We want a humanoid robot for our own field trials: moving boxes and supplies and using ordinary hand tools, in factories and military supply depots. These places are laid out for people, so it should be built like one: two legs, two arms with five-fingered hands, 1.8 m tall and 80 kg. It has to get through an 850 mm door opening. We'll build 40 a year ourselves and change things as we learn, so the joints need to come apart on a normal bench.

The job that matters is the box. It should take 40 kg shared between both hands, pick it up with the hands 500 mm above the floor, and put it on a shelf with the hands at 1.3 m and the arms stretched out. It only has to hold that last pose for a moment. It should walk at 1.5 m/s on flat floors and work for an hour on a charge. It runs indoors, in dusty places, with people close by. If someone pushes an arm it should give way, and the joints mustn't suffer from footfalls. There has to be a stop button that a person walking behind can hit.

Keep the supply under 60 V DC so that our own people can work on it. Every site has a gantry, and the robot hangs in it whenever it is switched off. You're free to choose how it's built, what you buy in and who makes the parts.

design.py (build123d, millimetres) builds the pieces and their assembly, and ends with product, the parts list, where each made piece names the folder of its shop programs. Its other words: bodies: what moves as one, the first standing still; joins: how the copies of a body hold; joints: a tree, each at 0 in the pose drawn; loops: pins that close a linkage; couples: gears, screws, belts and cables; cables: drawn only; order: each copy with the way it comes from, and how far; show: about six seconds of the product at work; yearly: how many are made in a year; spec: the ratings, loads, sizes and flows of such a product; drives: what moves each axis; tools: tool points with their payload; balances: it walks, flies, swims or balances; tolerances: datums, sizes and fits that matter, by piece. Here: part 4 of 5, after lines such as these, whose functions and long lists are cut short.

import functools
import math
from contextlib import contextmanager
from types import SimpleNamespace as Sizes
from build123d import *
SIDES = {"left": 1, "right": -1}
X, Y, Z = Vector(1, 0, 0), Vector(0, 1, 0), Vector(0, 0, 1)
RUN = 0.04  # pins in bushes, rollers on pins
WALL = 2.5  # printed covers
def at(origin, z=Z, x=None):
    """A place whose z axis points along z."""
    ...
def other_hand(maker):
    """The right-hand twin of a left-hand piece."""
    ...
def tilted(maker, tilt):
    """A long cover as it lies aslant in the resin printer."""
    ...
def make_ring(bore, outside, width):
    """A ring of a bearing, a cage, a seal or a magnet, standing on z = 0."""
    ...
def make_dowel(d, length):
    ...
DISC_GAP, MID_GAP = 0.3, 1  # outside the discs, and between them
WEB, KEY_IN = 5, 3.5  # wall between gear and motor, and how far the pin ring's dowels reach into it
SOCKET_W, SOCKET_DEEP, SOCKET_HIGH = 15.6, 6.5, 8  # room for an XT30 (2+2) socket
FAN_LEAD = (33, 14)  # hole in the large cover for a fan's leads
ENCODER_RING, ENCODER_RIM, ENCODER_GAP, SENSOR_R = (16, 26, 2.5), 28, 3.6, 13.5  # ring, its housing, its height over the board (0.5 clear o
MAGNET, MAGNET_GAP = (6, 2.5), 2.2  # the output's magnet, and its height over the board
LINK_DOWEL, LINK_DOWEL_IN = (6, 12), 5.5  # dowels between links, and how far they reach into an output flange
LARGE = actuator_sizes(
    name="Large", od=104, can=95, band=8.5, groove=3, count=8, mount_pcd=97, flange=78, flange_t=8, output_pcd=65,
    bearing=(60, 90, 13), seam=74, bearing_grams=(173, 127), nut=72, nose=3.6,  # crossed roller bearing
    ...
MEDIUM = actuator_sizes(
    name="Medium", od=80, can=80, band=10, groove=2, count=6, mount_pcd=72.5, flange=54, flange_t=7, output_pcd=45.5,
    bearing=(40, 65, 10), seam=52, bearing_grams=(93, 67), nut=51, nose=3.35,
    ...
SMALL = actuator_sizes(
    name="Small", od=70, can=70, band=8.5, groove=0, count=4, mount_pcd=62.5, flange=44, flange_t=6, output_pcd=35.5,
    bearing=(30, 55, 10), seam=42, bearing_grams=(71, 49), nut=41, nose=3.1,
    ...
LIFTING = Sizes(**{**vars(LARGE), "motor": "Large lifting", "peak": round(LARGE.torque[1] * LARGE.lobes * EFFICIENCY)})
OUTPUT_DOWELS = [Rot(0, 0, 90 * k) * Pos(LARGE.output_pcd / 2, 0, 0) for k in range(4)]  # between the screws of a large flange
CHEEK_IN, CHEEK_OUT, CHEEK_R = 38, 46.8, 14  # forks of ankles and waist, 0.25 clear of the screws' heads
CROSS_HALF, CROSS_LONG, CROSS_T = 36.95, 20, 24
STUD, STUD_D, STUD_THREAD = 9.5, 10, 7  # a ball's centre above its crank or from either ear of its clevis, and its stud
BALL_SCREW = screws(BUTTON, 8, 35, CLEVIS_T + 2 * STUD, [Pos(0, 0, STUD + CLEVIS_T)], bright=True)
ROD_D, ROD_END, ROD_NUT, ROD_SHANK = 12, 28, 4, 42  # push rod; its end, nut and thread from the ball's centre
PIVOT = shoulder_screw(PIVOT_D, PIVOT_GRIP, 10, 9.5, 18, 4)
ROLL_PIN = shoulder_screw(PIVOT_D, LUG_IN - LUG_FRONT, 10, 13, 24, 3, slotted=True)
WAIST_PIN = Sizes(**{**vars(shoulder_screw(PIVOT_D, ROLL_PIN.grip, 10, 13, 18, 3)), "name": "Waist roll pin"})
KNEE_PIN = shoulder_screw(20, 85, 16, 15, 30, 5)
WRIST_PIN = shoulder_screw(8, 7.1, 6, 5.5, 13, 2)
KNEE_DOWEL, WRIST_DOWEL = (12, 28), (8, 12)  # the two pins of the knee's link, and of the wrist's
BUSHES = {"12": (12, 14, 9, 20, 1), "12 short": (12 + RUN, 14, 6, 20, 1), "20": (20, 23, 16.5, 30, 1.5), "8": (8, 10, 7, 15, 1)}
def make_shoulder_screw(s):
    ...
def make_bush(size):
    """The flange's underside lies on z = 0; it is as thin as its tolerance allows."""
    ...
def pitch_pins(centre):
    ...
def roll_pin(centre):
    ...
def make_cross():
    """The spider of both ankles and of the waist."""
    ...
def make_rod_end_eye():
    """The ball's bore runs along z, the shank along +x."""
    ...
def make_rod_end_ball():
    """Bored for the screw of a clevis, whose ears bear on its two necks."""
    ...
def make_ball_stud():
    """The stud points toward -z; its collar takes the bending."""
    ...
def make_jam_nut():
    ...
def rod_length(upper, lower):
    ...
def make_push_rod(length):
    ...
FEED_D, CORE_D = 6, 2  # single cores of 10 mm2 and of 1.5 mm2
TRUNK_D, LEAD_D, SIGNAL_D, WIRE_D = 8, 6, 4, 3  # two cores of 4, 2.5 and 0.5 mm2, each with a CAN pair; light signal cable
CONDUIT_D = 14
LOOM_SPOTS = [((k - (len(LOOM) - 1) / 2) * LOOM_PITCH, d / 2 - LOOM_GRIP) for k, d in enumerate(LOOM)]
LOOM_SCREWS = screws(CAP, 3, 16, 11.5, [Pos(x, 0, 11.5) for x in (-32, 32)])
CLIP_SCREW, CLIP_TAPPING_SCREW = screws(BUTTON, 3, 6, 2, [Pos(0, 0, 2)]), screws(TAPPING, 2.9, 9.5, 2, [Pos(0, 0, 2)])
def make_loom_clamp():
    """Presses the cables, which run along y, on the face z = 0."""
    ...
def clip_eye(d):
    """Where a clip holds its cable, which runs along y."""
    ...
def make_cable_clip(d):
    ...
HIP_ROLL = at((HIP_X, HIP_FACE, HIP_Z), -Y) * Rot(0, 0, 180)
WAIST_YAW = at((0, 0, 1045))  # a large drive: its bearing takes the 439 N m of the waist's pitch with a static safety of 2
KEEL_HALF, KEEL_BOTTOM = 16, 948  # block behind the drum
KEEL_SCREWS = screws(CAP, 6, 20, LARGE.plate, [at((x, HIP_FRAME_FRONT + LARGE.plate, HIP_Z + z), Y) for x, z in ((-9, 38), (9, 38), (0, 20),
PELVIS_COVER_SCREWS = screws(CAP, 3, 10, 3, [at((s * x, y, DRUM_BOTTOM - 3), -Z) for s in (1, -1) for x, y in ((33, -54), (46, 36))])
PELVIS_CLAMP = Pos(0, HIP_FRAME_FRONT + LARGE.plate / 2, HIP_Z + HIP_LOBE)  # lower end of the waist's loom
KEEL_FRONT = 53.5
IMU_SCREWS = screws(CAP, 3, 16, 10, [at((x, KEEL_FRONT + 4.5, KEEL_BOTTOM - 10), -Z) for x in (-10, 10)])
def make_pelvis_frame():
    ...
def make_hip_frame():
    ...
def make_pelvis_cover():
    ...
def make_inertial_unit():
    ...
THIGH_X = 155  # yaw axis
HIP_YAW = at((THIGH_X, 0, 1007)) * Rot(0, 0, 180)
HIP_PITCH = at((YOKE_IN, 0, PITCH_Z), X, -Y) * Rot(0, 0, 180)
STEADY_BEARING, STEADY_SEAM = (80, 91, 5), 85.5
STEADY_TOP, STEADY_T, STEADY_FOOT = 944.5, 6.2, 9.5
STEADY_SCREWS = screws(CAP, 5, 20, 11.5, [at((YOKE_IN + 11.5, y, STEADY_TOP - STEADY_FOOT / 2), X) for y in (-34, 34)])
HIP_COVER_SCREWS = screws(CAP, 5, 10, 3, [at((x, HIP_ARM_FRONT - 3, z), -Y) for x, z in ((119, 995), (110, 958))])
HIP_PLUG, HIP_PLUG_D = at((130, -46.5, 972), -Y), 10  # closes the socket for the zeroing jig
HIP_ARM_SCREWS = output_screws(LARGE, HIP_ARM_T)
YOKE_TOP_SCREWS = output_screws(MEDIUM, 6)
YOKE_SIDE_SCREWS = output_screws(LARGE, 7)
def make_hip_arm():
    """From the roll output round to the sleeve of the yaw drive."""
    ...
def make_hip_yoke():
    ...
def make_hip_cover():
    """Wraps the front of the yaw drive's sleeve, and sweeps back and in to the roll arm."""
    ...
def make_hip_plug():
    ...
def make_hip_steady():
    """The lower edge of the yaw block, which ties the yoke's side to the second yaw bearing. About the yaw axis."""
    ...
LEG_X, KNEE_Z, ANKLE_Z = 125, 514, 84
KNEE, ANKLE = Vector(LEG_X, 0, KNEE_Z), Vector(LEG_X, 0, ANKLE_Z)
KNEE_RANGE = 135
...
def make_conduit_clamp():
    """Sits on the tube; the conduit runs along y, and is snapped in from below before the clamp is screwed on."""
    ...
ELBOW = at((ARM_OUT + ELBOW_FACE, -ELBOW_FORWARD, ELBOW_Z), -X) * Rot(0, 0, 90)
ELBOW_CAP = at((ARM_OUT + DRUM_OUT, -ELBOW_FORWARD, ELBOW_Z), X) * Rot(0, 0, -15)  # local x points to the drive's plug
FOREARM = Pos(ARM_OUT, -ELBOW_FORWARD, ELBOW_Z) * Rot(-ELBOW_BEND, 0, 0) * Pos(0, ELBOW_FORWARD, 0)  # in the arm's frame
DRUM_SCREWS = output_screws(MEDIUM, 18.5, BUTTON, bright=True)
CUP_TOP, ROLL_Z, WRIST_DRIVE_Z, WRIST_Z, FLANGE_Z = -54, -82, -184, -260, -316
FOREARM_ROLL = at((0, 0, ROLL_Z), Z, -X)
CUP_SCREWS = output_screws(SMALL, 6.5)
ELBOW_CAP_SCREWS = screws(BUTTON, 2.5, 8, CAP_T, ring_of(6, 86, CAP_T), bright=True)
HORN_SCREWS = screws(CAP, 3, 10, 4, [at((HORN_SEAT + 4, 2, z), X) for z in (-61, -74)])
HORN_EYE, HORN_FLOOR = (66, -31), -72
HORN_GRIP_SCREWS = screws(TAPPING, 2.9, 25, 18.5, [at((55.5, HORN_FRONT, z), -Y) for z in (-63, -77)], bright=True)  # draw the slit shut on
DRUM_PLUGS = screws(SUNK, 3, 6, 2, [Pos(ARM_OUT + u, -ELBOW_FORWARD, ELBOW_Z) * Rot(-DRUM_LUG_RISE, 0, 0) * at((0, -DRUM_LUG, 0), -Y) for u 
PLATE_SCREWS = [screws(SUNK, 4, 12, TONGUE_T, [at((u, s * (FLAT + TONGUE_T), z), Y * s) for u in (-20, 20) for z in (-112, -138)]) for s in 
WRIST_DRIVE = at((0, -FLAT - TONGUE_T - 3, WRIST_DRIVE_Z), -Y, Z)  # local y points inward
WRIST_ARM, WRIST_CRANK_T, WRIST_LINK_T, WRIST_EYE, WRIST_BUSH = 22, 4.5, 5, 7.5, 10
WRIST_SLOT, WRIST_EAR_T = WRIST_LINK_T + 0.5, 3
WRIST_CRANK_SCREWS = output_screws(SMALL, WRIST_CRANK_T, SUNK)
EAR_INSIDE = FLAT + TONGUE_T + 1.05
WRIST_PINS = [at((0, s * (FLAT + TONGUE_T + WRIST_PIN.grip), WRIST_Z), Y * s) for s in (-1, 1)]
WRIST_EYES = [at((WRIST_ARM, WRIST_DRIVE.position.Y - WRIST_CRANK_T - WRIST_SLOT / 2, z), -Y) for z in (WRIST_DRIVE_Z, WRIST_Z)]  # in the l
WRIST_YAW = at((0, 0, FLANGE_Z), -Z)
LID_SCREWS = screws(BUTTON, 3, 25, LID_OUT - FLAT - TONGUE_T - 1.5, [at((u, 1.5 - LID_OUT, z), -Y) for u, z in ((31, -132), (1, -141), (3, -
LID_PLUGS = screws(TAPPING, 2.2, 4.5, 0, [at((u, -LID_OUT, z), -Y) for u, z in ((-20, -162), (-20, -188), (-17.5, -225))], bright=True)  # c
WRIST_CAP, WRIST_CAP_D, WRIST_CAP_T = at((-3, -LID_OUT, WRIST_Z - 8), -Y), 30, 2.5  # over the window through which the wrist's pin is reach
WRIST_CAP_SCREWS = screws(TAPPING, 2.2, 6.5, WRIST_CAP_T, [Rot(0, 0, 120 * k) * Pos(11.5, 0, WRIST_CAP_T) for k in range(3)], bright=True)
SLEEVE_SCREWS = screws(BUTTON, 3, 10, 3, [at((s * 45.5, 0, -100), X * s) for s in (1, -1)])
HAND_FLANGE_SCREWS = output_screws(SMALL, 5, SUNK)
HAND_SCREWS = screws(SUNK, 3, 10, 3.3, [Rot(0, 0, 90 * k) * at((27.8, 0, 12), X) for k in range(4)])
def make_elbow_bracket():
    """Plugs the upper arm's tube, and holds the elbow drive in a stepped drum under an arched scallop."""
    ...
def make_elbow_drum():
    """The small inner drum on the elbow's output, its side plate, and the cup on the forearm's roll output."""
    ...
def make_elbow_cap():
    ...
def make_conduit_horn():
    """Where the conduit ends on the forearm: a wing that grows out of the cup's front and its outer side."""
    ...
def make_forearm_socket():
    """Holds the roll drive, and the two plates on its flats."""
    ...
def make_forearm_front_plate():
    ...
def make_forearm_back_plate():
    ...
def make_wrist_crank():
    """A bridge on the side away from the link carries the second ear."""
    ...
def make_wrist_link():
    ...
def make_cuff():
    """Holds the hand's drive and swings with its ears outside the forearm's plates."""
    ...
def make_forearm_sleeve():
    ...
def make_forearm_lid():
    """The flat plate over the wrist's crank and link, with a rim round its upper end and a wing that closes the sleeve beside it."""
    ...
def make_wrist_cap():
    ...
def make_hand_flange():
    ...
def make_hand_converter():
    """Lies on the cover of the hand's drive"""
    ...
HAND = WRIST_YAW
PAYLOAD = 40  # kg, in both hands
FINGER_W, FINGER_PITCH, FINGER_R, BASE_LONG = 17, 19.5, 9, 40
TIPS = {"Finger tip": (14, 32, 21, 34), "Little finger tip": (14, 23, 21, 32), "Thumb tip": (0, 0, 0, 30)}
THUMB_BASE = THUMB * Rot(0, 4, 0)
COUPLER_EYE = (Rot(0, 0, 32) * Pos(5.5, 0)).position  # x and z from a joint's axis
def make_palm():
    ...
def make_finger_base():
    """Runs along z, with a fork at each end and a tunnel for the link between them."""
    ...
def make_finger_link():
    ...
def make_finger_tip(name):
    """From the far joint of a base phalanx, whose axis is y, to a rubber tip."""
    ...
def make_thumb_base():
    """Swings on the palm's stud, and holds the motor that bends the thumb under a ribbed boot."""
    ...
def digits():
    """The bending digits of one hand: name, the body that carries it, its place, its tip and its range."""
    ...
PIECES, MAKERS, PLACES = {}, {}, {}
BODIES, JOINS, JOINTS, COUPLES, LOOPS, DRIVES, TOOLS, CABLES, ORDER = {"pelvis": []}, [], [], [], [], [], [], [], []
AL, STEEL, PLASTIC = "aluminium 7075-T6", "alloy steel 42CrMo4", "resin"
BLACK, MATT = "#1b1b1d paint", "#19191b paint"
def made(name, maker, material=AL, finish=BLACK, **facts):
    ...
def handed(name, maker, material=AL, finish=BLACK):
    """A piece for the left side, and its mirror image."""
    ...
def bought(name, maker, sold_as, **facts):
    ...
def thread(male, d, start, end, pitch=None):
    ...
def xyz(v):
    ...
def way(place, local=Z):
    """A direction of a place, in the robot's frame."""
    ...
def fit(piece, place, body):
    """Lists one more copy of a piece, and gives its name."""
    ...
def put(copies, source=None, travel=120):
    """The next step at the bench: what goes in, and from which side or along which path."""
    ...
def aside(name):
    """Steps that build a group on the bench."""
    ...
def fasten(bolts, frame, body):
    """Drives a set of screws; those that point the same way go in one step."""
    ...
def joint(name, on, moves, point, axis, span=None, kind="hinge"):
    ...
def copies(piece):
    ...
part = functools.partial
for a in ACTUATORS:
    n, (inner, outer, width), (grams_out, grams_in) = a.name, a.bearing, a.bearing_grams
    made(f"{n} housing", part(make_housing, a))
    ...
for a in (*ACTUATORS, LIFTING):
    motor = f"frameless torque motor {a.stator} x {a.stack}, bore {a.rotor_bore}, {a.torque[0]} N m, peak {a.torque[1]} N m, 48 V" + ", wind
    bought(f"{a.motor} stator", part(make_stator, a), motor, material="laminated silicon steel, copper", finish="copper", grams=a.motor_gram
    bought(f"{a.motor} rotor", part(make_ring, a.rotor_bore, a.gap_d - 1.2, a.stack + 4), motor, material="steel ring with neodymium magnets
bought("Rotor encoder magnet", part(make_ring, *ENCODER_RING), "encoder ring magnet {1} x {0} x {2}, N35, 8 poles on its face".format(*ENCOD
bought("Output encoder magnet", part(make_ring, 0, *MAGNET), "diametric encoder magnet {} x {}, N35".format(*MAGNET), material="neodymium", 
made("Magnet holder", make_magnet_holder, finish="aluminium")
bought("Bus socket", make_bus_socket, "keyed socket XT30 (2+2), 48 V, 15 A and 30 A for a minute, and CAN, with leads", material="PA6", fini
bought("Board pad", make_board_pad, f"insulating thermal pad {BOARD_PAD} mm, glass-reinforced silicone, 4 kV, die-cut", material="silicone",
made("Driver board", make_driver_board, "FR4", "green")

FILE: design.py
def actuator(a, name, place, case, output, sense, housing_moves):
    """Builds one actuator on the bench. Its housing belongs to the body case and its flange to the body output;
    name is the hinge between these two, and sense says whether that turns the flange about +z or -z."""
    n, up, crank = a.name, way(place), f"{name} rotor"
    level = lambda z, x=0: place * Pos(x, 0, z)
    journal = lambda z: [fit(f"Bearing {a.journal_name} {ring} ring", level(z), body) for ring, body in (("inner", crank), ("outer", output))]
    discs = {f"{name} front disc": level(a.middle, a.throw), f"{name} rear disc": level(a.middle, -a.throw) * Rot(0, 0, 180 / a.lobes) * Rot(180, 0, 0)}
    wheels = []
    with aside(f"{name} crank set") as crank_set:
        shaft = put(fit(f"{n} crankshaft", place, crank))
        for body, eccentric in discs.items():
            put(fit(f"{n} eccentric rollers", eccentric * Pos(0, 0, MID_GAP / 2), body), way(eccentric), 60)
            wheels.append(put(fit(f"{n} cycloid disc", eccentric * Pos(0, 0, MID_GAP / 2), body), way(eccentric), 60))
        front, rear = put(journal(a.front_bearing), up, 15), put(journal(a.rear_bearing), -up, 45)
    with aside(f"{name} gear") as gear_set:
        flange = put(fit(f"{n} output flange", place, output))
        seal = put(fit(f"{n} output seal", level(a.top), case), -up, 25)
        outer, inner = put([fit(f"{n} output bearing outer ring", level(a.back), case), fit(f"{n} output bearing inner ring", level(a.back), output)], -up, 25)
        nut = put(fit(f"{n} ring nut", place, output), -up, 10)
        pins = put([fit(f"{n} output pin", level(a.pin_end) * pin, output) for pin in a.pins], -up, 20)
        rollers = put([fit(f"{n} output roller", level(a.web + DISC_GAP / 2) * pin, output) for pin in a.pins], -up, 25)
        put(crank_set, -up, 35)
        carrier = put(fit(f"{n} carrier", place, output), -up, 50)
    with aside(f"{name} ring set") as ring_set:
        ring = put(fit(f"{n} pin ring", place, case))
        keys = put([fit("Dowel {}x{}".format(*a.key), place * key * Pos(0, 0, -KEY_IN), case) for key in a.keys], -up, 6)
        teeth = put(fit(f"{n} ring rollers", level(a.web + DISC_GAP / 2), case), -up, 15)
    with aside(f"{name} rotor set") as rotor_set:
        hub = put(fit(f"{n} rotor hub", place, crank))
        rotor = put(fit(f"{a.motor} rotor", level(a.stack_end - 2), crank), up, 35)
    with aside(f"{name} driver") as driver_set:
        cover = put(fit(f"{n} cover", place, case))
        put(fit("Board pad", level(a.floor), case), up, 15)
        put(fit("Driver board", level(a.board), case), up, 15)
        fasten(a.driver, place, case)
        sockets = put([fit("Bus socket", place * notch * Pos(0, SOCKET_DEEP / 2 + 0.55, 0), case) for notch in a.sockets.values()], -up, 15)
    with aside(f"{name} actuator") as unit:
        housing = put(fit(f"{n} housing", place, case))
        put(ring_set, up, 40)
        put(gear_set, up, 85)
        stator = put(fit(f"{a.motor} stator", level(a.stack_end), case), -up, 40)
        put(rotor_set, -up, 45)
        feeler = put(fit(f"{n} encoder rod", level(a.chips + MAGNET_GAP + MAGNET[1] + 0.2), output), -up, 85)
        holder = put(fit(f"Encoder ring housing {a.tail_d}", level(a.tail), crank), -up, 15)
        cup = put(fit("Magnet holder", level(a.chips + MAGNET_GAP), output), -up, 12)
        magnets = put([fit("Rotor encoder magnet", level(a.chips + ENCODER_GAP), crank), fit("Output encoder magnet", level(a.chips + MAGNET_GAP), output)], -up, 10)
        put(driver_set, -up, 20)
        fasten(a.cover, place, case)
    pressed = [(ring, housing), (outer, housing), (inner, flange), (feeler, flange), (rear[0], shaft), (front[0], shaft), (hub, shaft), *((key, ring) for key in keys)]
    JOINS.extend([*pair, "press"] for pair in [*pressed, *((pin, seat) for pin in pins for seat in (flange, carrier))])
    JOINS.extend([*pair, "glue"] for pair in [(rear[1], carrier), (front[1], flange), (stator, housing), (rotor, hub), (holder, shaft), (magnets[0], holder), (magnets[1], cup), (cup, feeler), (nut, flange), (seal, outer), *((socket, cover) for socket in sockets)])
    joint(crank, output, crank, level(a.web).position, up)
    mate = teeth if housing_moves else rollers[0]
    COUPLES.append({"follows": crank, "drive": name, "ratio": -(a.lobes + 1) * sense, "between": [wheels[0], mate]})
    for (body, eccentric), wheel in zip(discs.items(), wheels):
        joint(body, crank, body, (eccentric * Pos(0, 0, a.disc_t / 2)).position, up)
        COUPLES.append({"follows": body, "drive": name, "ratio": (a.lobes + 1) * sense, "between": [wheel, mate]})
    return Sizes(group=unit, motor=[stator, rotor], cover=cover, flange=flange, housing=housing, size=a, place=place, case=case, output=output)


# ---------------------------------------------------------------- the links' pieces

BRIGHT, PRINTED = {"finish": "aluminium"}, {"material": PLASTIC, "finish": MATT}
ANKLE_RODS = [rod_length(*balls) for balls in zip(CALF_BALLS, FOOT_BALLS)]
WAIST_ROD = rod_length(WAIST_CRANK_BALL, WAIST_BALLS[0])
for name, maker in {
    "Pelvis frame": make_pelvis_frame, "Hip frame": make_hip_frame, "Hip yoke": make_hip_yoke, "Hip steady": make_hip_steady, "Knee link": make_knee_link,
    "Ankle crank": part(make_stud_crank, MEDIUM, ANKLE_ARM, ANKLE_CRANK_T, ANKLE_CRANK_SCREWS), "Waist crank": part(make_stud_crank, LARGE, WAIST_ARM, WAIST_CRANK_T, WAIST_CRANK_SCREWS),
    "Foot": make_foot, "Sole plate": make_sole_plate, "Waist block": make_waist_block, "Waist mount": make_waist_mount, "Shoulder mount": make_shoulder_mount, "Neck mount": make_neck_mount,
    "Front plate": make_front_plate, "Back plate": make_back_plate, "Neck column": make_neck_column, "Arm tube": make_arm_tube, "Yaw tube": make_yaw_tube,
    "Elbow cap": make_elbow_cap, "Forearm socket": make_forearm_socket, "Forearm back plate": make_forearm_back_plate, "Hand flange": make_hand_flange,
    "Service panel": part(make_panel, PANEL, PANEL_SCREWS, PANEL_R), "Badge plate": part(make_panel, BADGE, BADGE_SCREWS, BADGE_R),
}.items():
    made(name, maker)
for name, maker in {
    "hip arm": make_hip_arm, "knee crank": make_knee_crank, "thigh frame": make_thigh_frame, "shin frame": make_shin_frame, "shoulder hub": make_shoulder_hub, "shoulder plate": make_shoulder_plate,
    "shoulder saddle": make_shoulder_saddle, "vent tube": make_vent_tube, "elbow bracket": make_elbow_bracket, "elbow drum": make_elbow_drum,
    "forearm front plate": make_forearm_front_plate, "cuff": make_cuff, "wrist crank": make_wrist_crank,
}.items():
    handed(name, maker)
for name, maker in {
    "Pelvis cover": make_pelvis_cover, "Shin front": part(tilted, make_shin_front, PRINT_TILT["Shin front"]), "Chest shell": make_chest_shell, "Collar": make_collar, "Back shell": make_back_shell,
    "Belly shell": part(tilted, make_belly_shell, PRINT_TILT["Belly shell"]), "Loin shell": make_loin_shell, "Foot cover": make_foot_cover,
    "Flank cover": make_flank_cover, "Left neck cover": part(make_neck_cover, 1), "Right neck cover": part(make_neck_cover, -1),
    "Head frame": make_head_frame, "Conduit clamp": make_conduit_clamp, "Wrist cap": make_wrist_cap, "Loom clamp": make_loom_clamp,
}.items():
    made(name, maker, **PRINTED)
for name, maker in {
    "thigh cover": make_thigh_cover, "inner thigh cover": make_thigh_inner_cover, "shin side": make_shin_side, "head shell": make_head_shell,
    "shoulder grille": make_shoulder_grille, "forearm lid": make_forearm_lid, "forearm sleeve": make_forearm_sleeve, "conduit horn": make_conduit_horn, "hip cover": make_hip_cover,
}.items():
    handed(name, part(tilted, maker, PRINT_TILT[name]) if name in PRINT_TILT else maker, **PRINTED)
made("Cross", make_cross)
made("Spine", make_spine)
made("Shoulder ring", make_shoulder_ring, **BRIGHT)
made("Wrist link", make_wrist_link)
for length in (*ANKLE_RODS, WAIST_ROD):
    made(f"Push rod {length}", part(make_push_rod, length), **BRIGHT)
made("Sole", make_sole, "rubber", "black rubber")
made("Visor", make_visor, "resin", "#050506 paint")
made("Light guide", make_light_guide, "resin", "white plastic")
made("Power board", make_power_board, "FR4", "green")

for s in (PIVOT, ROLL_PIN, WAIST_PIN, KNEE_PIN, WRIST_PIN):
    bought(s.name, part(make_shoulder_screw, s), f"{'slotted ' * s.slotted}low-head shoulder screw {s.d} x {round(s.grip)}, M{s.thread}, ground", material="alloy steel 42CrMo4", finish="blackened steel" if s is WAIST_PIN else "steel", threads=[thread(True, s.thread, (0, 0, -s.grip), (0, 0, -s.grip - s.length))])
for size, (d, outside, length, *_) in BUSHES.items():
    bought(f"Bush {size}", part(make_bush, size), f"flanged composite bush {round(d)} x {outside} x {length}, PTFE lined", material="steel", finish="bronze")
for name, size in (("Knee link pin", KNEE_DOWEL), ("Wrist link pin", WRIST_DOWEL), ("Link dowel", LINK_DOWEL), ("Frame dowel", FRAME_DOWEL)):
    bought(name, part(make_dowel, *size), "hardened dowel pin ISO 8734 {}x{}".format(*size), material="bearing steel", finish="ground steel")
bought("Wrist link bush", part(make_ring, WRIST_DOWEL[0] + RUN, WRIST_BUSH, WRIST_LINK_T), f"composite bush {WRIST_DOWEL[0]} x {WRIST_BUSH} x {WRIST_LINK_T}, PTFE lined", material="steel", finish="bronze")
for ring, bore_d, outside, grams in (("inner", STEADY_BEARING[0], STEADY_SEAM - 0.05, 24), ("outer", STEADY_SEAM + 0.05, STEADY_BEARING[1], 26)):
    bought(f"Steady bearing {ring} ring", part(make_ring, bore_d, outside, STEADY_BEARING[2]), "thin crossed roller bearing {} x {} x {}".format(*STEADY_BEARING), material="bearing steel", finish="ground steel", grams=grams)
for name, ball, sold_as, threads in (
    ("Rod end", make_rod_end_ball, "high-misalignment rod end M8, ball 19, bore 8, 19 wide", {}),
    ("Stud end", make_ball_stud, "high-misalignment rod end M8, ball 19, with collared stud M10", {"threads": [thread(True, STUD_D, (0, 0, -STUD), (0, 0, -STUD - STUD_THREAD))]}),
):
    bought(f"{name} eye", make_rod_end_eye, sold_as, material="steel", finish="steel", threads=[thread(True, 8, (16, 0, 0), (ROD_SHANK, 0, 0))])
    bought(f"{name} ball", ball, sold_as, material="bearing steel", finish="steel", **threads)
bought("Hip plug", make_hip_plug, "blanking plug for a 6 mm hole", material="rubber EPDM", finish="grey plastic", grams=0.2)
bought("Jam nut", make_jam_nut, "ISO4035 M8", finish="steel")
bought("Spacer", part(make_ring, 3.2, 6, POWER_LIFT), f"nylon spacer 6 x 3.2 x {POWER_LIFT}", material="PA6", finish="white plastic")
bought("Fan", make_fan, "fan 50 x 10, 12 V 2 W", material="PBT-GF30", finish="black plastic", grams=20)
bought("Inertial unit", make_inertial_unit, "inertial measurement unit, 6 axes, CAN, 24 V 0.5 W", material="aluminium", finish="orange paint", grams=20)
bought("Battery", make_battery, "lithium-ion battery pack 13S 48 V 15 Ah, 80 A, with BMS (charger chip, protection, reverse diode), fuse, thermistor and keyed plugs", material="cells in a PC-ABS V0 case", finish="dark grey plastic", grams=4300)
bought("Computer", make_computer, "embedded AI computer with cooler and fan, 8 CAN buses, 24 V 60 W", material="aluminium", finish="dark grey paint", grams=700)
bought("Contactor", make_contactor, "sealed DC contactor 48 V 100 A, coil 48 V 2 W", material="PA6-GF30", finish="black plastic", grams=150)
bought("Converter", make_converter, "DC converter 48 V to 24 V 120 W", material="aluminium", finish="aluminium", grams=110)
for name, maker, sold_as, finish, grams in (
    ("Stop button", make_stop_button, "emergency stop button 16 mm, twist release, two normally closed contacts 48 V 1 A", "red plastic", 22),
    ("Start button", make_push_button, "momentary push button 16 mm, 48 V 1 A", "green plastic", 12),
    ("Main switch", make_push_button, "latching push switch 16 mm, 60 V 8 A", "black plastic", 14),
):
    bought(name, maker, sold_as + ", with ring nut", material="PC", finish=finish, grams=grams, threads=[thread(True, 16, (0, 0, 0), (0, 0, -10), 1)])
for name, d in (("Cable clip", LEAD_D), ("Conduit clip", CONDUIT_D)):
    bought(name, part(make_cable_clip, d), f"nylon P-clip {d} mm", material="PA6", finish="black plastic", grams=1)
bought("Stop button nut", make_stop_button_nut, "ring nut M16x1", material="PA6", finish="black plastic", threads=[thread(False, 16, (0, 0, 0), (0, 0, 5), 1)])
bought("Face panel", make_face_panel, "LED matrix panel 60 x 102 with a USB hub, 5 V 3 W", material="FR4", finish="black plastic", grams=40)
bought("Stereo camera", make_chin_camera, "stereo camera module, 66 mm base, USB 5 V 2 W", material="aluminium", finish="steel", grams=30)
bought("Camera", make_camera, "fisheye camera module M12, USB 5 V 1 W", material="aluminium", finish="black plastic", grams=5)
HAND_NAME = "five-finger servo hand with 6 motors and 11 joints, 24 V 2 A, CAN"
for side, s in SIDES.items():
    holes = [thread(False, 3, *((p * Pos(0, 0, -z)).position for z in (HAND_SCREWS.grip, HAND_SCREWS.length + 0.75))) for p in HAND_SCREWS.places]
    bought(f"{side.title()} palm", make_palm if s > 0 else part(other_hand, make_palm), HAND_NAME, material="aluminium and PA6", finish="#141415 plastic", grams=380, threads=holes)
PHALANGES = {"Finger base": (make_finger_base, 12), "Finger link": (make_finger_link, 2), "Thumb base": (make_thumb_base, 24), **{name: (part(make_finger_tip, name), 11) for name in TIPS}}
for name, (maker, grams) in PHALANGES.items():
    bought(name, maker, HAND_NAME, material="aluminium and PA6", finish="#141415 plastic", grams=grams)
bought("Hand converter", make_hand_converter, "potted DC converter 36-75 V to 24 V 60 W, with leads, fuse and the CAN pair passed through", material="aluminium", finish="black paint", grams=22)

# Pieces that serve both sides when they are turned or shifted
HALF_TURN = Rot(0, 0, 180)
SWAPPED = {name: HALF_TURN for name in ("Hip yoke", "Hip steady", "Waist mount", "Flank cover", "Yaw tube", "Rod end eye", "Stud end eye", "Cable clip", "Conduit clip", "Wrist cap", "Finger base", "Finger link", *TIPS)}
SWAPPED["Arm tube"] = Pos(-2 * ARM_OUT, 0, 0)
UPRIGHT = {name: Rot(*tilt).inverse() for name, tilt in PRINT_TILT.items()}
UPRIGHT.update({f"{side.title()} {name}": Rot(a, s * b, s * c).inverse() for side, s in SIDES.items() for name, (a, b, c) in PRINT_TILT.items()})
TRUNK = ("pelvis", "waist", "torso", "neck", "head")
HERE = Location()
BODY_FRAMES = {"upper arm": ARM, "lower arm": ARM, **{body: ARM * FOREARM for body in ("elbow", "forearm", "cuff", "hand")}}

class Limb:
    """Lists what belongs to the trunk or to one side of the robot. Places and directions are given as on its left."""

    def __init__(self, side=""):
        self.side, self.s = side, SIDES.get(side, 1)

    def name(self, name):
        return f"{self.side} {name}" if self.side and name not in TRUNK else name

    def vector(self, v):
        v = Vector(v)
        return Vector(self.s * v.X, v.Y, v.Z)

    def place(self, p):
        return p if self.s > 0 else at(self.vector(p.position), self.vector(way(p)), -self.vector(way(p, X)))

    def aside(self, name):
        return aside(self.name(name + " group"))

    def fit(self, piece, place, body):
        piece = piece if piece in PIECES else f"{self.side.title()} {piece}"
        return fit(piece, self.place(place) * (SWAPPED.get(piece, HERE) if self.s < 0 else HERE) * UPRIGHT.get(piece, HERE), self.name(body))

    def put(self, copies, source=None, travel=120):
        return put(copies, [self.vector(move) for move in source] if isinstance(source, list) else source and self.vector(source), travel)

    def add(self, piece, place, body, source=None, travel=120, bolts=None, frame=None):
        """Puts one piece in, and screws it on if bolts are given."""
        copy = self.put(self.fit(piece, place, body), source, travel)
        if bolts:
            self.fasten(bolts, place if frame is None else frame, body)
        return copy

    def fasten(self, bolts, frame, body):
        fasten(Sizes(**{**vars(bolts), "places": [self.place(frame * p) for p in bolts.places]}), HERE, self.name(body))

    def pin(self, s, place, body):
        self.add(s.name, place, body, way(place), s.grip + s.length + 1)

    def bush(self, size, place, host, body):
        JOINS.append([self.add(f"Bush {size}", place, body, way(place), BUSHES[size][2]), host, "press"])

    def link_pin(self, place, host, body):
        JOINS.append([self.add("Knee link pin", place, body, -X, KNEE_DOWEL[1] + 5), host, "press"])

    def joint(self, name, on, moves, point, axis, span=None, kind="hinge"):
        joint(self.name(name), self.name(on), self.name(moves), self.vector(point), self.vector(axis) * self.s, span, kind)

    def loop(self, first, second, point, axis, **kind):
        LOOPS.append({"between": [self.name(first), self.name(second)], "at": xyz(self.vector(point)), "axis": xyz(self.vector(axis)), **kind})

    def cable(self, d, *stops):
        """Lists a cable. A stop is the name of the body that carries what follows, a point in that body's frame, or a place
        along whose z axis the cable runs; at both ends z points out of the terminal."""
        route = []
        for stop in stops:
            if isinstance(stop, str):
                body = stop
            elif isinstance(stop, Location):
                route.append((body, stop.position, way(stop) * (-1 if stop is stops[-1] else 1)))
            else:
                route.append((body, (BODY_FRAMES.get(body, HERE) * Pos(stop)).position, None))
        through = []
        for k, (body, point, direction) in enumerate(route):
            if direction is None:
                before, after = point - route[k - 1][1], route[k + 1][1] - point
                direction = (before * after.length**2 + after * before.length**2).normalized()
            through.append([self.name(body), xyz(self.vector(point)), xyz(self.vector(direction))])
        CABLES.append({"d": d, "finish": "black rubber", "through": through})

    def rate(self, name, unit, speed, lever=1, other=None):
        """Lists the drive of an axis; lever is what a linkage makes of the actuator's torque."""
        both = {"with": self.name(other)} if other else {}
        DRIVES.append({"joint": self.name(name), "by": unit.motor, "rated": round(unit.size.rated * lever), "peak": round(unit.size.peak * lever), "speed": speed, **both})

    def drive(self, a, name, place, case, output, axis, span=None, speed=None, housing_moves=False):
        """Screws an actuator to the link on the bench, and lists its hinge."""
        self.joint(name, *((output, case) if housing_moves else (case, output)), place.position, axis, span)
        sense = round(way(place).dot(axis)) * self.s * (-1 if housing_moves else 1)
        unit = UNITS[self.name(name)] = actuator(a, self.name(name), self.place(place), self.name(case), self.name(output), sense, housing_moves)
        self.put(unit.group, -way(place), a.length)
        self.fasten(a.mount, place, case)
        if speed:
            self.rate(name, unit, speed)
        return unit

    def cross(self, centre, body, carrier):
        """Hangs a cross on the roll pin of the link on the bench."""
        with self.aside(body) as group:
            spider = self.add("Cross", Pos(centre), body)
            for s in (1, -1):
                self.bush("12", at(centre + Y * s * CROSS_LONG, Y * s), spider, body)
        self.put(group, Z if centre is ANKLE else -Z, 30)
        self.pin(ROLL_PIN if centre is ANKLE else WAIST_PIN, roll_pin(centre), carrier)

    def fork_bushes(self, centre, fork, body):
        for s in (1, -1):
            self.bush("12", at(centre + X * s * CHEEK_IN, -X * s), fork, body)

    def push_rod(self, body, upper, lower, crank, link):
        """A rod whose stud is screwed into a crank; its other ball goes into the clevis of a link later."""
        down, length = (lower.position - upper.position).normalized(), rod_length(upper, lower)
        with self.aside(body) as group:
            middle = at((upper.position + lower.position) / 2, down, way(upper))
            self.add(f"Push rod {length}", middle * Pos(0, 0, -length / 2), body)
            for end, ball, holder, out in (("Stud end", upper, crank, -down), ("Rod end", lower, link, down)):
                self.add("Jam nut", at(middle.position + out * length / 2, out, way(upper)), body, out, 10)
                eye = at(ball.position, way(ball) - down * way(ball).dot(down), -out)
                self.put([self.fit(f"{end} eye", eye, body), self.fit(f"{end} ball", ball, holder)], out, 25)
        self.put(group, way(upper), 60)
        self.joint(body, crank, body, upper.position, down, kind="ball")
        self.loop(body, link, lower.position, way(lower), type="ball")


UNITS = {}
trunk, limbs = Limb(), [Limb(side) for side in SIDES]


# ---------------------------------------------------------------- assembly, from the pelvis out


def build_pelvis():
    with aside("hips") as hips:
        trunk.add("Hip frame", HERE, "pelvis")
        for limb in limbs:
            limb.drive(LARGE, "hip roll", HIP_ROLL, "pelvis", "hip", -Y, (-20, 45), 300)
            with limb.aside("hip") as hip:
                limb.add("hip arm", HERE, "hip")
                yaw = limb.drive(MEDIUM, "hip yaw", HIP_YAW, "hip", "yoke", Z, (-45, 45), 300)
                with limb.aside("steady") as steady:
                    ring, seat = limb.add("Hip steady", Pos(THIGH_X, 0, 0), "yoke"), Pos(THIGH_X, 0, STEADY_TOP - STEADY_BEARING[2])
                    inner, outer = limb.put([limb.fit("Steady bearing inner ring", seat, "hip"), limb.fit("Steady bearing outer ring", seat, "yoke")], Z, 10)
                limb.put(steady, -Z, 25)
                JOINS.extend([[outer, ring, "press"], [inner, yaw.housing, "press"]])
                limb.add("Hip yoke", HERE, "yoke", [Z * 3, X * 90], bolts=STEADY_SCREWS)
                limb.fasten(YOKE_TOP_SCREWS, HIP_YAW, "yoke")
            limb.put(hip, -Y)
            limb.fasten(HIP_ARM_SCREWS, HIP_ROLL, "hip")
            cover = limb.add("hip cover", HERE, "hip", -Y, 120, HIP_COVER_SCREWS)
            JOINS.append([limb.add("Hip plug", HIP_PLUG, "hip", -Y, 10), cover, "press"])
    trunk.add("Pelvis frame", HERE, "pelvis")
    trunk.drive(LARGE, "waist yaw", WAIST_YAW, "pelvis", "waist", Z, (-90, 90), 180)
    trunk.add("Inertial unit", HERE, "pelvis", -Z, 30, IMU_SCREWS)
    put(hips, Y, 200)
    trunk.fasten(KEEL_SCREWS, HERE, "pelvis")
    trunk.add("Loom clamp", PELVIS_CLAMP, "pelvis", Z, 10, LOOM_SCREWS)
    trunk.add("Pelvis cover", HERE, "pelvis", -Z, 120, PELVIS_COVER_SCREWS)


def build_shin(limb):
    middle = Pos(LEG_X, 0, 0)
    with limb.aside("foot") as foot:
        limb.add("Foot", middle, "foot")
        limb.add("Foot cover", middle, "foot", Z, 100, FOOT_COVER_SCREWS)
        JOINS.append([limb.add("Sole plate", middle, "foot", -Z, 10, FLOOR_SCREWS), limb.add("Sole", middle, "foot", -Z, 10), "glue"])
        limb.cross(ANKLE, "ankle cross", "foot")
    with limb.aside("knee link") as link:
        bar = limb.add("Knee link", Pos(LINK_EYES[1]), "knee link")
        for eye in LINK_EYES:
            for s in (1, -1):
                limb.bush("12 short", at(eye + X * s * LINK_T / 2, X * s), bar, "knee link")
    with limb.aside("shin") as shin:
        frame, units = limb.add("shin frame", HERE, "shin"), []
        limb.fork_bushes(ANKLE, frame, "shin")
        for which, place, turn, upper, lower in zip(("outer", "inner"), CALF_DRIVES, CALF_TURNS, CALF_BALLS, FOOT_BALLS):
            crank = f"{which} ankle crank"
            units.append(limb.drive(MEDIUM, crank, place * Rot(0, 0, turn), "shin", crank, X))
            limb.add("Ankle crank", place, crank, way(place), 20, ANKLE_CRANK_SCREWS)
            limb.push_rod(f"{which} ankle rod", upper, lower, crank, "foot")
        limb.put(foot, -Z, 60)
        for place, ball in zip(pitch_pins(ANKLE), FOOT_BALLS):
            limb.pin(PIVOT, place, "ankle cross")
            limb.fasten(BALL_SCREW, ball, "foot")
        limb.put(link, -Y, 60)
        limb.link_pin(LINK_PINS[1], frame, "shin")
    limb.joint("ankle pitch", "shin", "ankle cross", ANKLE, -X, (-45, 30))
    limb.joint("ankle roll", "ankle cross", "foot", ANKLE, Y, (-20, 20))
    limb.rate("ankle pitch", units[0], 300, 2, "ankle roll")
    limb.rate("ankle roll", units[1], 300, 2 * (FOOT_LUG + STUD) / ANKLE_ARM, "ankle pitch")
    return shin


def build_leg(limb):
    shin, middle = build_shin(limb), Pos(LEG_X, 0, 0)
    with limb.aside("thigh cover") as cover:
        limb.add("thigh cover", HERE, "thigh")
        limb.add("Fan", at((VENT_X, FAN_Y, FAN_Z), Y), "thigh", Y, 20, FAN_SCREWS, HERE)
        for piece, box, bolts in (("Service panel", PANEL, PANEL_SCREWS), ("Badge plate", BADGE, BADGE_SCREWS)):
            limb.add(piece, at((sum(box[:2]) / 2, bolts.places[0].position.Y + PANEL_T, sum(box[2:]) / 2), -Y), "thigh", -Y, 10, bolts, HERE)
    with limb.aside("leg") as leg:
        frame = limb.add("thigh frame", HERE, "thigh")
        for mouth in KNEE_BUSHES:
            limb.bush("20", mouth, frame, "thigh")
        limb.drive(LARGE, "hip pitch", HIP_PITCH, "thigh", "yoke", -X, (-90, 90), 360, housing_moves=True)
        knee = limb.drive(LARGE, "knee crank", KNEE_CRANK, "thigh", "knee crank", X)
        JOINS.extend([limb.add("Link dowel", KNEE_CRANK * place * Pos(0, 0, -LINK_DOWEL_IN), "knee crank", -X, 10), knee.flange, "press"] for place in OUTPUT_DOWELS)
        crank = limb.add("knee crank", KNEE_CRANK, "knee crank", -X, 20, KNEE_CRANK_SCREWS)
        limb.put(shin, -Y, 200)
        limb.pin(KNEE_PIN, KNEE_PIVOT, "shin")
        limb.link_pin(LINK_PINS[0], crank, "knee crank")
        for hand, s in SIDES.items():
            put(limb.fit(f"{hand.title()} shin side", middle, "shin"), X * s, 100)
        limb.fasten(SHIN_COVER_SCREWS, middle, "shin")
        limb.add("Shin front", middle, "shin", -Y, 40, BAND_SCREWS)
        limb.put(cover, X, 160)
        limb.fasten(THIGH_COVER_SCREWS, HERE, "thigh")
        limb.add("inner thigh cover", HERE, "thigh", -X, 80, SEAM_SCREWS)
    limb.put(leg, [-X * 3, -Y * 300])
    limb.fasten(YOKE_SIDE_SCREWS, HIP_PITCH, "yoke")
    limb.joint("knee", "thigh", "shin", KNEE, X, (0, KNEE_RANGE))
    limb.joint("knee link", "knee crank", "knee link", LINK_EYES[0], X)
    limb.loop("knee link", "shin", LINK_EYES[1], X)
    limb.rate("knee", knee, 360)


def build_torso():
    with aside("back") as back:
        trunk.add("Back plate", HERE, "torso")
        put([trunk.fit("Spacer", at((x, FRAME_HALF, z), -Y), "torso") for x, z in POWER_SPOTS], -Y, 10)
        trunk.add("Power board", POWER_BOARD, "torso", -Y, 10, POWER_SCREWS, HERE)
        trunk.add("Loom clamp", TORSO_CLAMP, "torso", -Y, 10, LOOM_SCREWS)
        for limb in limbs:
            limb.add("Conduit clip", CONDUIT_CLIP, "torso", -Y, 10, CLIP_SCREW)
    with aside("front") as front:
        trunk.add("Front plate", HERE, "torso")
        trunk.add("Contactor", HERE, "torso", Y, 20, CONTACTOR_SCREWS)
        trunk.add("Converter", HERE, "torso", Y, 50, CONVERTER_SCREWS)
    with aside("neck base") as neck:
        trunk.add("Neck mount", HERE, "torso")
        trunk.drive(SMALL, "neck yaw", NECK_YAW, "torso", "neck", Z, (-70, 70), 300)
    with aside("torso frame") as frame:
        trunk.add("Spine", HERE, "torso")
        trunk.cross(WAIST, "waist cross", "torso")
        units = []
        for limb in limbs:
            with limb.aside("waist mount") as mount:
                limb.add("Waist mount", HERE, "torso")
                units.append(limb.drive(LIFTING, "waist crank", WAIST_DRIVE, "torso", "waist crank", X))
                limb.add("Waist crank", WAIST_DRIVE, "waist crank", -X, 20, WAIST_CRANK_SCREWS)
                limb.push_rod("waist rod", WAIST_CRANK_BALL, WAIST_BALLS[0], "waist crank", "waist")
            limb.put(mount, X, 40)
        trunk.fasten(SPINE_SCREWS, HERE, "torso")
        put(back, Y, 60)
        for limb in limbs:
            with limb.aside("shoulder mount") as mount:
                plate = limb.add("Shoulder mount", SHOULDER_PITCH, "torso")
                for place in (SHOULDER_PITCH * dowel * Pos(0, 0, -FRAME_T) for dowel in SHOULDER_DOWELS):
                    JOINS.append([limb.add("Frame dowel", place, "torso", -way(place), FRAME_DOWEL[1]), plate, "press"])
                limb.drive(LIFTING, "shoulder pitch", SHOULDER_PITCH, "torso", "shoulder", -SHOULDER_AXIS, (-60, 170), 240)
                hub = limb.add("shoulder hub", SHOULDER_PITCH, "shoulder", SHOULDER_AXIS, 20, HUB_SCREWS)
                JOINS.extend([limb.add("Link dowel", SHOULDER_PITCH * place * Pos(0, 0, -LINK_DOWEL[1] / 2), "shoulder", -Y, 10), hub, "press"] for place in GUSSET_DOWELS)
            limb.put(mount, -Y, 140)
        put(neck, Z, 80)
        put(front, -Y, 60)
        trunk.fasten(FRAME_SCREWS, HERE, "torso")
        trunk.add("Computer", HERE, "torso", -Y, 20, COMPUTER_SCREWS)
        trunk.add("Battery", HERE, "torso", Y, 20, BATTERY_SCREWS)
    with aside("waist fork") as fork:
        trunk.fork_bushes(WAIST, trunk.add("Waist block", HERE, "waist"), "waist")
    put(fork, Z, 30)
    trunk.fasten(BLOCK_SCREWS, WAIST_YAW, "waist")
    put(frame, Z, 80)
    for place in pitch_pins(WAIST):
        trunk.pin(PIVOT, place, "waist cross")
    for limb in limbs:
        limb.fasten(BALL_SCREW, WAIST_BALLS[0], "waist")
        limb.add("Flank cover", HERE, "torso", X, 100, FLANK_SCREWS)
    trunk.joint("waist pitch", "waist", "waist cross", WAIST, X, (-15, 40))
    trunk.joint("waist roll", "waist cross", "torso", WAIST, Y, (-20, 20))
    pull = WAIST_CRANK_BALL.position - WAIST_BALLS[0].position
    lever = (WAIST_BALLS[0].position - WAIST).cross(pull) / (WAIST_CRANK_BALL.position - WAIST_DRIVE.position).cross(pull).X  # a rod's arms about the cross, by that on its crank
    trunk.rate("waist pitch", units[0], 120, 2 * abs(lever.X), "waist roll")
    trunk.rate("waist roll", units[1], 120, 2 * abs(lever.Y), "waist pitch")


def build_head():
    trunk.add("Neck column", HERE, "neck", Z, 20, COLUMN_SCREWS, NECK_YAW)
    trunk.drive(SMALL, "neck pitch", NECK_PITCH, "neck", "head", X, (-15, 25), 300)
    trunk.add("Head frame", HERE, "head", [X * 3, Z * 120], bolts=HEAD_SCREWS, frame=NECK_PITCH)
    trunk.add("Face panel", HERE, "head", -Y, 20, FACE_SCREWS)
    for (side, s), bolts in zip(SIDES.items(), NECK_COVER_SCREWS):
        trunk.add(f"{side.title()} neck cover", HERE, "neck", X * s, 80, bolts)
    for (side, s), cameras in zip(SIDES.items(), ([CAMERAS[0], CAMERAS[2]], [CAMERAS[1]])):
        shell = trunk.add(f"{side.title()} head shell", HERE, "head", X * s, 100)
        JOINS.extend([trunk.add("Camera", place, "head", way(place), 20), shell, "glue"] for place in cameras)
    trunk.fasten(SHELL_SCREWS, HERE, "head")
    JOINS.append([trunk.add("Stereo camera", HERE, "head", -Y, 40), shell, "glue"])
    with aside("face") as face:
        JOINS.append([trunk.add("Visor", HERE, "head"), trunk.add("Light guide", HERE, "head", -Y, 30), "glue"])
    put(face, Vector(0, -1, 1).normalized(), 120)
    trunk.fasten(VISOR_SCREWS, HERE, "head")

def build_forearm(limb):
    frame = ARM * FOREARM
    out, front, along, hand = way(frame, X), way(frame, -Y), way(frame, -Z), frame * HAND
    with limb.aside("cuff") as cuff:
        ring = limb.add("cuff", frame, "cuff")
        for s in (1, -1):
            limb.bush("8", frame * at((0, s * EAR_INSIDE, WRIST_Z), -Y * s), ring, "cuff")
        yaw = limb.drive(SMALL, "wrist yaw", frame * WRIST_YAW, "cuff", "hand", along, (-90, 90), 180)
        JOINS.append([limb.add("Hand converter", hand * Pos(0, 0, -SMALL.length), "cuff", -along, 10), yaw.cover, "glue"])
        limb.add("Hand flange", hand, "hand", along, 20, HAND_FLANGE_SCREWS)
    with limb.aside("wrist drive") as plate:
        limb.add("forearm front plate", frame, "forearm")
        wrist = limb.drive(SMALL, "wrist crank", frame * WRIST_DRIVE, "forearm", "wrist crank", front)
        crank = limb.add("wrist crank", frame * WRIST_DRIVE, "wrist crank", front, 20, WRIST_CRANK_SCREWS)
    with limb.aside("wrist link") as link:
        bar = limb.add("Wrist link", frame * at((WRIST_EYES[0].position + WRIST_EYES[1].position) / 2, -Y, Z) * Pos(0, 0, -WRIST_LINK_T / 2), "wrist link")
        JOINS.extend([limb.add("Wrist link bush", frame * eye * Pos(0, 0, -WRIST_LINK_T / 2), "wrist link", front, 10), bar, "press"] for eye in WRIST_EYES)
    with limb.aside("forearm") as forearm:
        limb.add("Forearm socket", frame, "forearm")
        limb.drive(SMALL, "forearm roll", frame * FOREARM_ROLL, "forearm", "elbow", along, (-90, 90), 300, housing_moves=True)
        limb.put(plate, front, 80)
        limb.fasten(PLATE_SCREWS[0], frame, "forearm")
        limb.add("Forearm back plate", frame, "forearm", -front, 20, PLATE_SCREWS[1])
        limb.put(cuff, along, 60)
        for place in WRIST_PINS:
            limb.pin(WRIST_PIN, frame * place, "forearm")
        limb.put(link, out, 30)
        for eye, host, body in zip(WRIST_EYES, (crank, ring), ("wrist crank", "cuff")):
            JOINS.append([limb.add("Wrist link pin", frame * eye * Pos(0, 0, WRIST_SLOT / 2 + WRIST_EAR_T - WRIST_DOWEL[1]), body, front, 15), host, "press"])
        limb.add("forearm sleeve", frame, "forearm", -along, 160, SLEEVE_SCREWS)
        limb.add("forearm lid", frame, "forearm", front, 30, LID_SCREWS)
        limb.fasten(LID_PLUGS, frame, "forearm")
        limb.add("Wrist cap", frame * WRIST_CAP, "forearm", front, 10, WRIST_CAP_SCREWS)
        limb.add("elbow drum", frame, "elbow", -along, 20, CUP_SCREWS, frame * FOREARM_ROLL)
        parts = {"hand": limb.fit("palm", hand, "hand"), "thumb swing": limb.fit("Thumb base", hand * THUMB_BASE, "thumb swing")}
        for name, _, place, tip, _ in digits():
            for body, piece, z in ((name, "Finger base", 0), (f"{name} link", "Finger link", 0), (f"{name} tip", tip, BASE_LONG)):
                parts[body] = limb.fit(piece, hand * place * Pos(0, 0, z), body)
        limb.put(parts.values(), along, 30)
        limb.fasten(HAND_SCREWS, hand, "hand")
    crank_pin, cuff_pin = ((frame * eye).position for eye in WRIST_EYES)
    limb.joint("wrist pitch", "forearm", "cuff", (frame * Pos(0, 0, WRIST_Z)).position, front, (-45, 45))
    limb.joint("wrist link", "wrist crank", "wrist link", crank_pin, front)
    limb.loop("wrist link", "cuff", cuff_pin, front)
    limb.rate("wrist pitch", wrist, 180)
    for name, on, place, tip, span in (("thumb swing", "hand", THUMB_BASE, None, (0, 70)), *digits()):
        spot, axis = lambda x, z: (hand * place * Pos(x, 0, z)).position, way(hand * place, -Y)
        limb.joint(name, on, name, spot(0, 0), axis, span)
        DRIVES.append({"joint": limb.name(name), "by": [parts[on], parts[name]], "rated": 0.9, "peak": 1.35, "speed": 200})
        if tip:
            limb.joint(f"{name} tip", name, f"{name} tip", spot(0, BASE_LONG), axis)
            limb.joint(f"{name} link", on, f"{name} link", spot(COUPLER_EYE.X, COUPLER_EYE.Y), axis)
            limb.loop(f"{name} link", f"{name} tip", spot(-COUPLER_EYE.X, BASE_LONG + COUPLER_EYE.Y), axis)
    TOOLS.append({"on": parts["hand"], "at": xyz(limb.vector((hand * Pos(-10, 0, 75)).position)), "payload_kg": PAYLOAD / 2})  # on the palm's pad
    return forearm


def build_arm(limb):
    forearm, out, down = build_forearm(limb), way(ARM, X), way(ARM, -Z)
    with limb.aside("elbow") as elbow:
        limb.add("elbow bracket", ARM, "lower arm")
        limb.drive(MEDIUM, "elbow", ARM * ELBOW, "lower arm", "elbow", -out, (-ELBOW_BEND, 130 - ELBOW_BEND), 300)
        limb.put(forearm, [out * -3, way(ARM * FOREARM, -Z) * 110])
        limb.fasten(DRUM_SCREWS, ARM * ELBOW, "elbow")
        limb.add("Elbow cap", ARM * ELBOW_CAP, "lower arm", out, 10, ELBOW_CAP_SCREWS)
        limb.fasten(DRUM_PLUGS, ARM, "lower arm")
        limb.add("conduit horn", ARM * FOREARM, "elbow", out, 40, HORN_SCREWS)
        limb.fasten(HORN_GRIP_SCREWS, ARM * FOREARM, "elbow")
    with limb.aside("upper arm") as tubes:
        limb.add("Arm tube", ARM, "upper arm")
        limb.drive(MEDIUM, "arm yaw", ARM * ARM_YAW, "upper arm", "lower arm", down, (-90, 90), 300)
        limb.add("Yaw tube", ARM, "lower arm", down, 20, YAW_SCREWS, ARM * ARM_YAW)
        limb.add("vent tube", ARM, "lower arm", down, 30, SEAM_TUBE_SCREWS)
        limb.add("Conduit clamp", ARM * CLAMP, "lower arm", way(ARM * CLAMP), 10, CLAMP_SCREWS)
    with limb.aside("arm") as arm:
        saddle = limb.add("shoulder saddle", ARM, "upper arm")
        limb.drive(LIFTING, "shoulder roll", ARM * SHOULDER_ROLL, "upper arm", "shoulder", -Y, (-12, 128), 240, housing_moves=True)
        JOINS.append([limb.add("Shoulder ring", ARM * SHOULDER_ROLL * Pos(0, 0, -3), "upper arm", -Y, 10), saddle, "glue"])
        limb.add("shoulder plate", SHOULDER_PITCH, "shoulder", -Y, 10, CAP_SCREWS, ARM * SHOULDER_ROLL)
        limb.add("shoulder grille", ARM, "upper arm", Y, 70, GRILLE_SCREWS)
        limb.add("Cable clip", ARM * GRILLE_CLIP, "upper arm", Y, 10, CLIP_TAPPING_SCREW)
        limb.put(tubes, down, 30)
        limb.fasten(SADDLE_SCREWS, ARM, "upper arm")
        limb.put(elbow, down, 30)
        limb.fasten(ELBOW_TUBE_SCREWS, ARM, "lower arm")
    limb.put(arm, -Y, 200)
    limb.fasten(GUSSET_SCREWS, SHOULDER_PITCH, "shoulder")
    limb.add("Cable clip", TORSO_CLIP, "torso", Y, 10, CLIP_SCREW)


def close_torso():
    with aside("loin") as loin:
        trunk.add("Loin shell", HERE, "torso")
        for name, place in BUTTONS.items():
            trunk.add(name, place, "torso", Y, 60)
            trunk.add("Stop button nut", place * Pos(0, 0, -WALL - 5), "torso", -Y, 30)
    put(loin, Y, 160)
    trunk.fasten(LOIN_SCREWS, HERE, "torso")
    trunk.fasten(some(BACK_SCREWS, 2), HERE, "torso")
    for piece, source, bolts in (("Belly shell", -Y, BELLY_SCREWS), ("Back shell", Y, some(BACK_SCREWS, 0, 2)), ("Collar", -Y, some(CHEST_SCREWS, 0, 2)), ("Chest shell", -Y, some(CHEST_SCREWS, 2))):
        trunk.add(piece, HERE, "torso", source, 160, bolts)
    for bolts in (LOWER_SEAM_SCREWS, UPPER_SEAM_SCREWS):
        trunk.fasten(bolts, HERE, "torso")


# ---------------------------------------------------------------- wiring


def plug(drive, socket, d=0, lead="back"):
    """Where a cable leaves one of a drive's two sockets: straight from its back or its rim, or through an angled plug along the housing or across the cover."""
    unit, off = UNITS.get(drive) or UNITS[f"left {drive}"], d / 2 + 0.5
    middle = SOCKET_DEEP / 2 + 0.55
    spot, direction = {"back": ((0, middle, 0), -Z), "rim": ((0, 0.3, 3), -Y), "along": ((0, -off, 3), Z), "across": ((0, middle, -off), Y)}[lead]
    return unit.place * unit.size.sockets[socket] * at(spot, direction)


def outlet(name, aside=0):
    """The same at a socket of the power board; three cables leave an arm's plug side by side."""
    return POWER_BOARD * Pos(POWER_SOCKETS[name]) * Pos(0, aside, 0)


def angled_outlet(name, d):
    return outlet(name) * at((0, 0, d / 2), -Y)


def lug(name, direction):
    return POWER_BOARD * at((STUDS[name], STUD_Y, STUD_H + FEED_D / 2), direction)


def hub(x, z):
    """A port of the USB hub on the back of the face panel."""
    return at((x, FACE_Y, z), Y)


def battery_lead(name):
    return at((STUDS[name], BACK, BATTERY_LEADS), (0, -5, -1))


def in_loom(clamp, k, direction):
    return clamp * at((LOOM_SPOTS[k][0], 0, LOOM_SPOTS[k][1]), direction)


def in_clip(clip, direction, d=LEAD_D):
    return clip * clip_eye(d) * at((0, 0, 0), direction)


BATTERY_LEADS, PORT_Y = 1432, FRONT - 12  # where the leads leave the pack, and the computer's ports lie
CONTACTOR_FACE, CONVERTER_FACE = at((0, 46 - FRAME_HALF, CONTACTOR_Z + 8), Y), at((0, 22 - FRAME_HALF, CONVERTER_Z), Y)
HIP_FORK, YAW_FORK, KNEE_FORK = at((48, 135, 1078), (3, 4, 0)), at((126, 120, 938), (0, -1, -0.2)), at((165, 32, 625), (9, -4, -1))  # moulded forks in the trunks
THIGH_WAY = at((THIGH_NECK - 17, 32, THIGH_STEP), -Z)
CLAMP_IN, CLAMP_OUT = (ARM * CLAMP * at((0, v, CLAMP_RISE), -Y) for v in (16, -16))
CONDUIT_START = in_clip(CONDUIT_CLIP, -Y, CONDUIT_D) * Pos(0, 0, -6)
CONDUIT_BOW = [CONDUIT_START * Pos(0, 0, 8), (64, 38, 1470), (58, 10, 1489), (66, -20, 1497), (103, -47, 1496), (145, -38, 1494), (172, -6, 1491)]  # slack under the top of the shell, which the arm draws out overhead
HORN_IN, HORN_OUT = (ARM * FOREARM * at((*HORN_EYE, HORN_FLOOR), Z * s) for s in (1, -1))
FOREARM_LOOP = [(51, 50, -182), (26, 75, -212), ARM * FOREARM * at((3, 84, -185)), ARM * FOREARM * at((0, 63, -163), -Y)]  # hangs behind the sleeve, and winds round it as the forearm rolls
PORTS = {"24 V": at((45, PORT_Y, COMPUTER[3])), "USB": at((-44, PORT_Y, COMPUTER[3])), "CAN": at((32, PORT_Y, COMPUTER[2]), -Z)}
IMU_PLUG, CHIN_PLUG = at((5, KEEL_FRONT + 23, KEEL_BOTTOM - 5), Y), at((20, CHIN_BAR[4], CHIN_BAR[2] - 5), Y)
CAMERA_PLUGS = [camera * at((0, 0, -CAMERA_LONG), -Z) for camera in CAMERAS]
FAN_OUTLET, FAN_PLUG = KNEE_CRANK * at((FAN_LEAD[0], -FAN_LEAD[1], -LARGE.length), -Z), at((VENT_X + FAN / 2, FAN_Y + FAN_T / 2, FAN_Z - 12), X)
HAND_CONVERTER = {s: ARM * FOREARM * at((s * 12.7, 0, FLANGE_Z + SMALL.length + 5), X * s) for s in (1, -1)}
HAND_PLUG = ARM * FOREARM * at((0, 27, FLANGE_Z - 32), Y)
LOOM_BENDS = [(56, 1219, 0), (74, 1194, 70), (87, 1189, 70), (105, 1163, 0), (87, 1138, -70), (57, 1127, -70), (39, 1101, 0), (47, 1082, 45)]  # y, z and lean from plumb


def waist_loop(k):
    """Lane k of the loom hangs in an S between its two clamps: 255 mm, of which the waist's three axes together ask for 235."""
    top, bottom = in_loom(TORSO_CLAMP, k, -Y), in_loom(PELVIS_CLAMP, k, Y)
    bends = [at((top.position.X, y, z), way(Rot(lean, 0, 0), -Z)) for y, z, lean in LOOM_BENDS]
    return [top, *bends[:-2], "pelvis", *bends[-2:], bottom]


def wire_torso():
    trunk.cable(FEED_D, "torso", battery_lead("Battery minus"), lug("Battery minus", Y))
    trunk.cable(FEED_D, "torso", battery_lead("Battery plus"), lug("Battery plus", Y))
    trunk.cable(FEED_D, "torso", lug("To the contactor", -Y), CONTACTOR_FACE * Pos(-8, 0, 0))
    trunk.cable(FEED_D, "torso", lug("From the contactor", -Y), CONTACTOR_FACE * Pos(8, 0, 0))
    trunk.cable(WIRE_D, "torso", outlet("Contactor coil"), CONTACTOR_FACE * Pos(-8, 20, 0))
    trunk.cable(SIGNAL_D, "torso", outlet("Main switch"), (-31, 11, 1304), (-38, 41, 1217), BUTTONS["Main switch"] * at((0, 0, -30), -Z))
    trunk.cable(WIRE_D, "torso", outlet("Stop button"), (-13, 13, 1317), (-13, 17, 1251), (-30, 55, 1209), BUTTONS["Stop button"] * at((0, 0, -34), -Z))
    trunk.cable(WIRE_D, "torso", outlet("Start button"), (46, 40, 1324), (116, 69, 1255), BUTTONS["Start button"] * at((0, 0, -30), -Z))
    trunk.cable(SIGNAL_D, "torso", outlet("Converter in"), CONVERTER_FACE * Pos(-24, 0, 0))
    trunk.cable(SIGNAL_D, "torso", outlet("Converter out"), CONVERTER_FACE * Pos(24, 0, 0))
    trunk.cable(SIGNAL_D, "torso", outlet("Computer 24 V"), (68, 8, 1390), (76, -45, 1417), PORTS["24 V"])
    for limb in limbs:
        limb.cable(SIGNAL_D, "torso", outlet("Left buses"), (42, 10, 1282), (22, -38, 1261), PORTS["CAN"])
    trunk.cable(
        LEAD_D, "torso", outlet("Waist"), (-9, 28, 1312), (-25, 17, 1309), (-62, 29, 1300), (-76, 40, 1291), (-91, 53, 1249), (-104, 51, 1237),
        plug("right waist crank", 1, LEAD_D, "along"),
    )
    trunk.cable(LEAD_D, "torso", plug("right waist crank", -1, LEAD_D, "along"), (-47, 75, 1215), (54, 77, 1215), plug("left waist crank", -1, LEAD_D, "along"))
    trunk.cable(
        LEAD_D, "torso", plug("left waist crank", 1, LEAD_D, "along"), (101, 62, 1206), (49, 64, 1184), (42, 20, 1184), (38, 6, 1259), *waist_loop(2), (-4, 118, 966), (-4, 90, 938),
        (-7, 40, 927), plug("waist yaw", -1),
    )
    trunk.cable(SIGNAL_D, "torso", outlet("Inertial unit"), (55, 24, 1306), (20, 36, 1275), *waist_loop(3), (4, 112, 947), IMU_PLUG)


def wire_head():
    trunk.cable(SIGNAL_D, "torso", outlet("Neck"), (20, -1, 1347), plug("neck yaw", 1, SIGNAL_D, "across"))
    trunk.cable(SIGNAL_D, "torso", plug("neck yaw", -1, SIGNAL_D, "along"), (-59, -24, 1439), "neck", (-9, -10, 1502), plug("neck pitch", 1, lead="rim"))
    trunk.cable(
        SIGNAL_D, "torso", PORTS["USB"], (-62, -74, 1435), (-65, -62, 1454), (-50, -38, 1463), "neck", (-31, -27, 1472), (-16, -28, 1523), (-6, -60, 1581),
        (-2, -71, 1645), "head", (-2, -83, 1679), (-2, -109, 1677), hub(0, 1650),
    )
    trunk.cable(WIRE_D, "head", hub(0, 1612), (13, -108, 1584), CHIN_PLUG)
    trunk.cable(WIRE_D, "head", hub(22, 1650), (45, -98, 1669), CAMERA_PLUGS[0])
    trunk.cable(WIRE_D, "head", hub(-22, 1650), (-45, -98, 1668), CAMERA_PLUGS[1])
    trunk.cable(WIRE_D, "head", hub(-11, 1662), (-8, -90, 1685), (-4, -30, 1711), CAMERA_PLUGS[2])


def wire_leg(limb):
    limb.cable(TRUNK_D, "torso", angled_outlet("Left hip", TRUNK_D), *waist_loop(5), HIP_FORK, (102, 185, 1057), "hip", (129, 183, 970), YAW_FORK, plug("hip yaw", 1, lead="rim"))
    limb.cable(LEAD_D, "pelvis", HIP_FORK, plug("hip roll", -1, lead="rim"))
    limb.cable(LEAD_D, "hip", YAW_FORK, (134, 86, 917), (134, 89, 875), "thigh", (84, 93, 846), (80, 30, 823), plug("hip pitch", 1))
    limb.cable(
        TRUNK_D, "torso", angled_outlet("Left knee", TRUNK_D), *waist_loop(4), (29, 170, 1057), (76, 171, 977), "hip", (115, 165, 902), "thigh", (99, 74, 878), THIGH_WAY,
        (86, 46, 731), (108, 46, 663), KNEE_FORK, (185, 20, 631), (196, 8, 656), plug("knee crank", 1, lead="rim"),
    )
    limb.cable(WIRE_D, "thigh", FAN_OUTLET, (204, -53, 749), FAN_PLUG)
    limb.cable(LEAD_D, "thigh", KNEE_FORK, (187, -6, 602), (191, -6, 538), "shin", (189, -28, 498), (184, -31, 452), (120, -30, 447), plug("outer ankle crank", -1, LEAD_D, "along"))
    limb.cable(LEAD_D, "shin", plug("outer ankle crank", 1, lead="rim"), (117, -56, 445), (139, -45, 384), (139, -38, 365), plug("inner ankle crank", -1, LEAD_D, "along"))
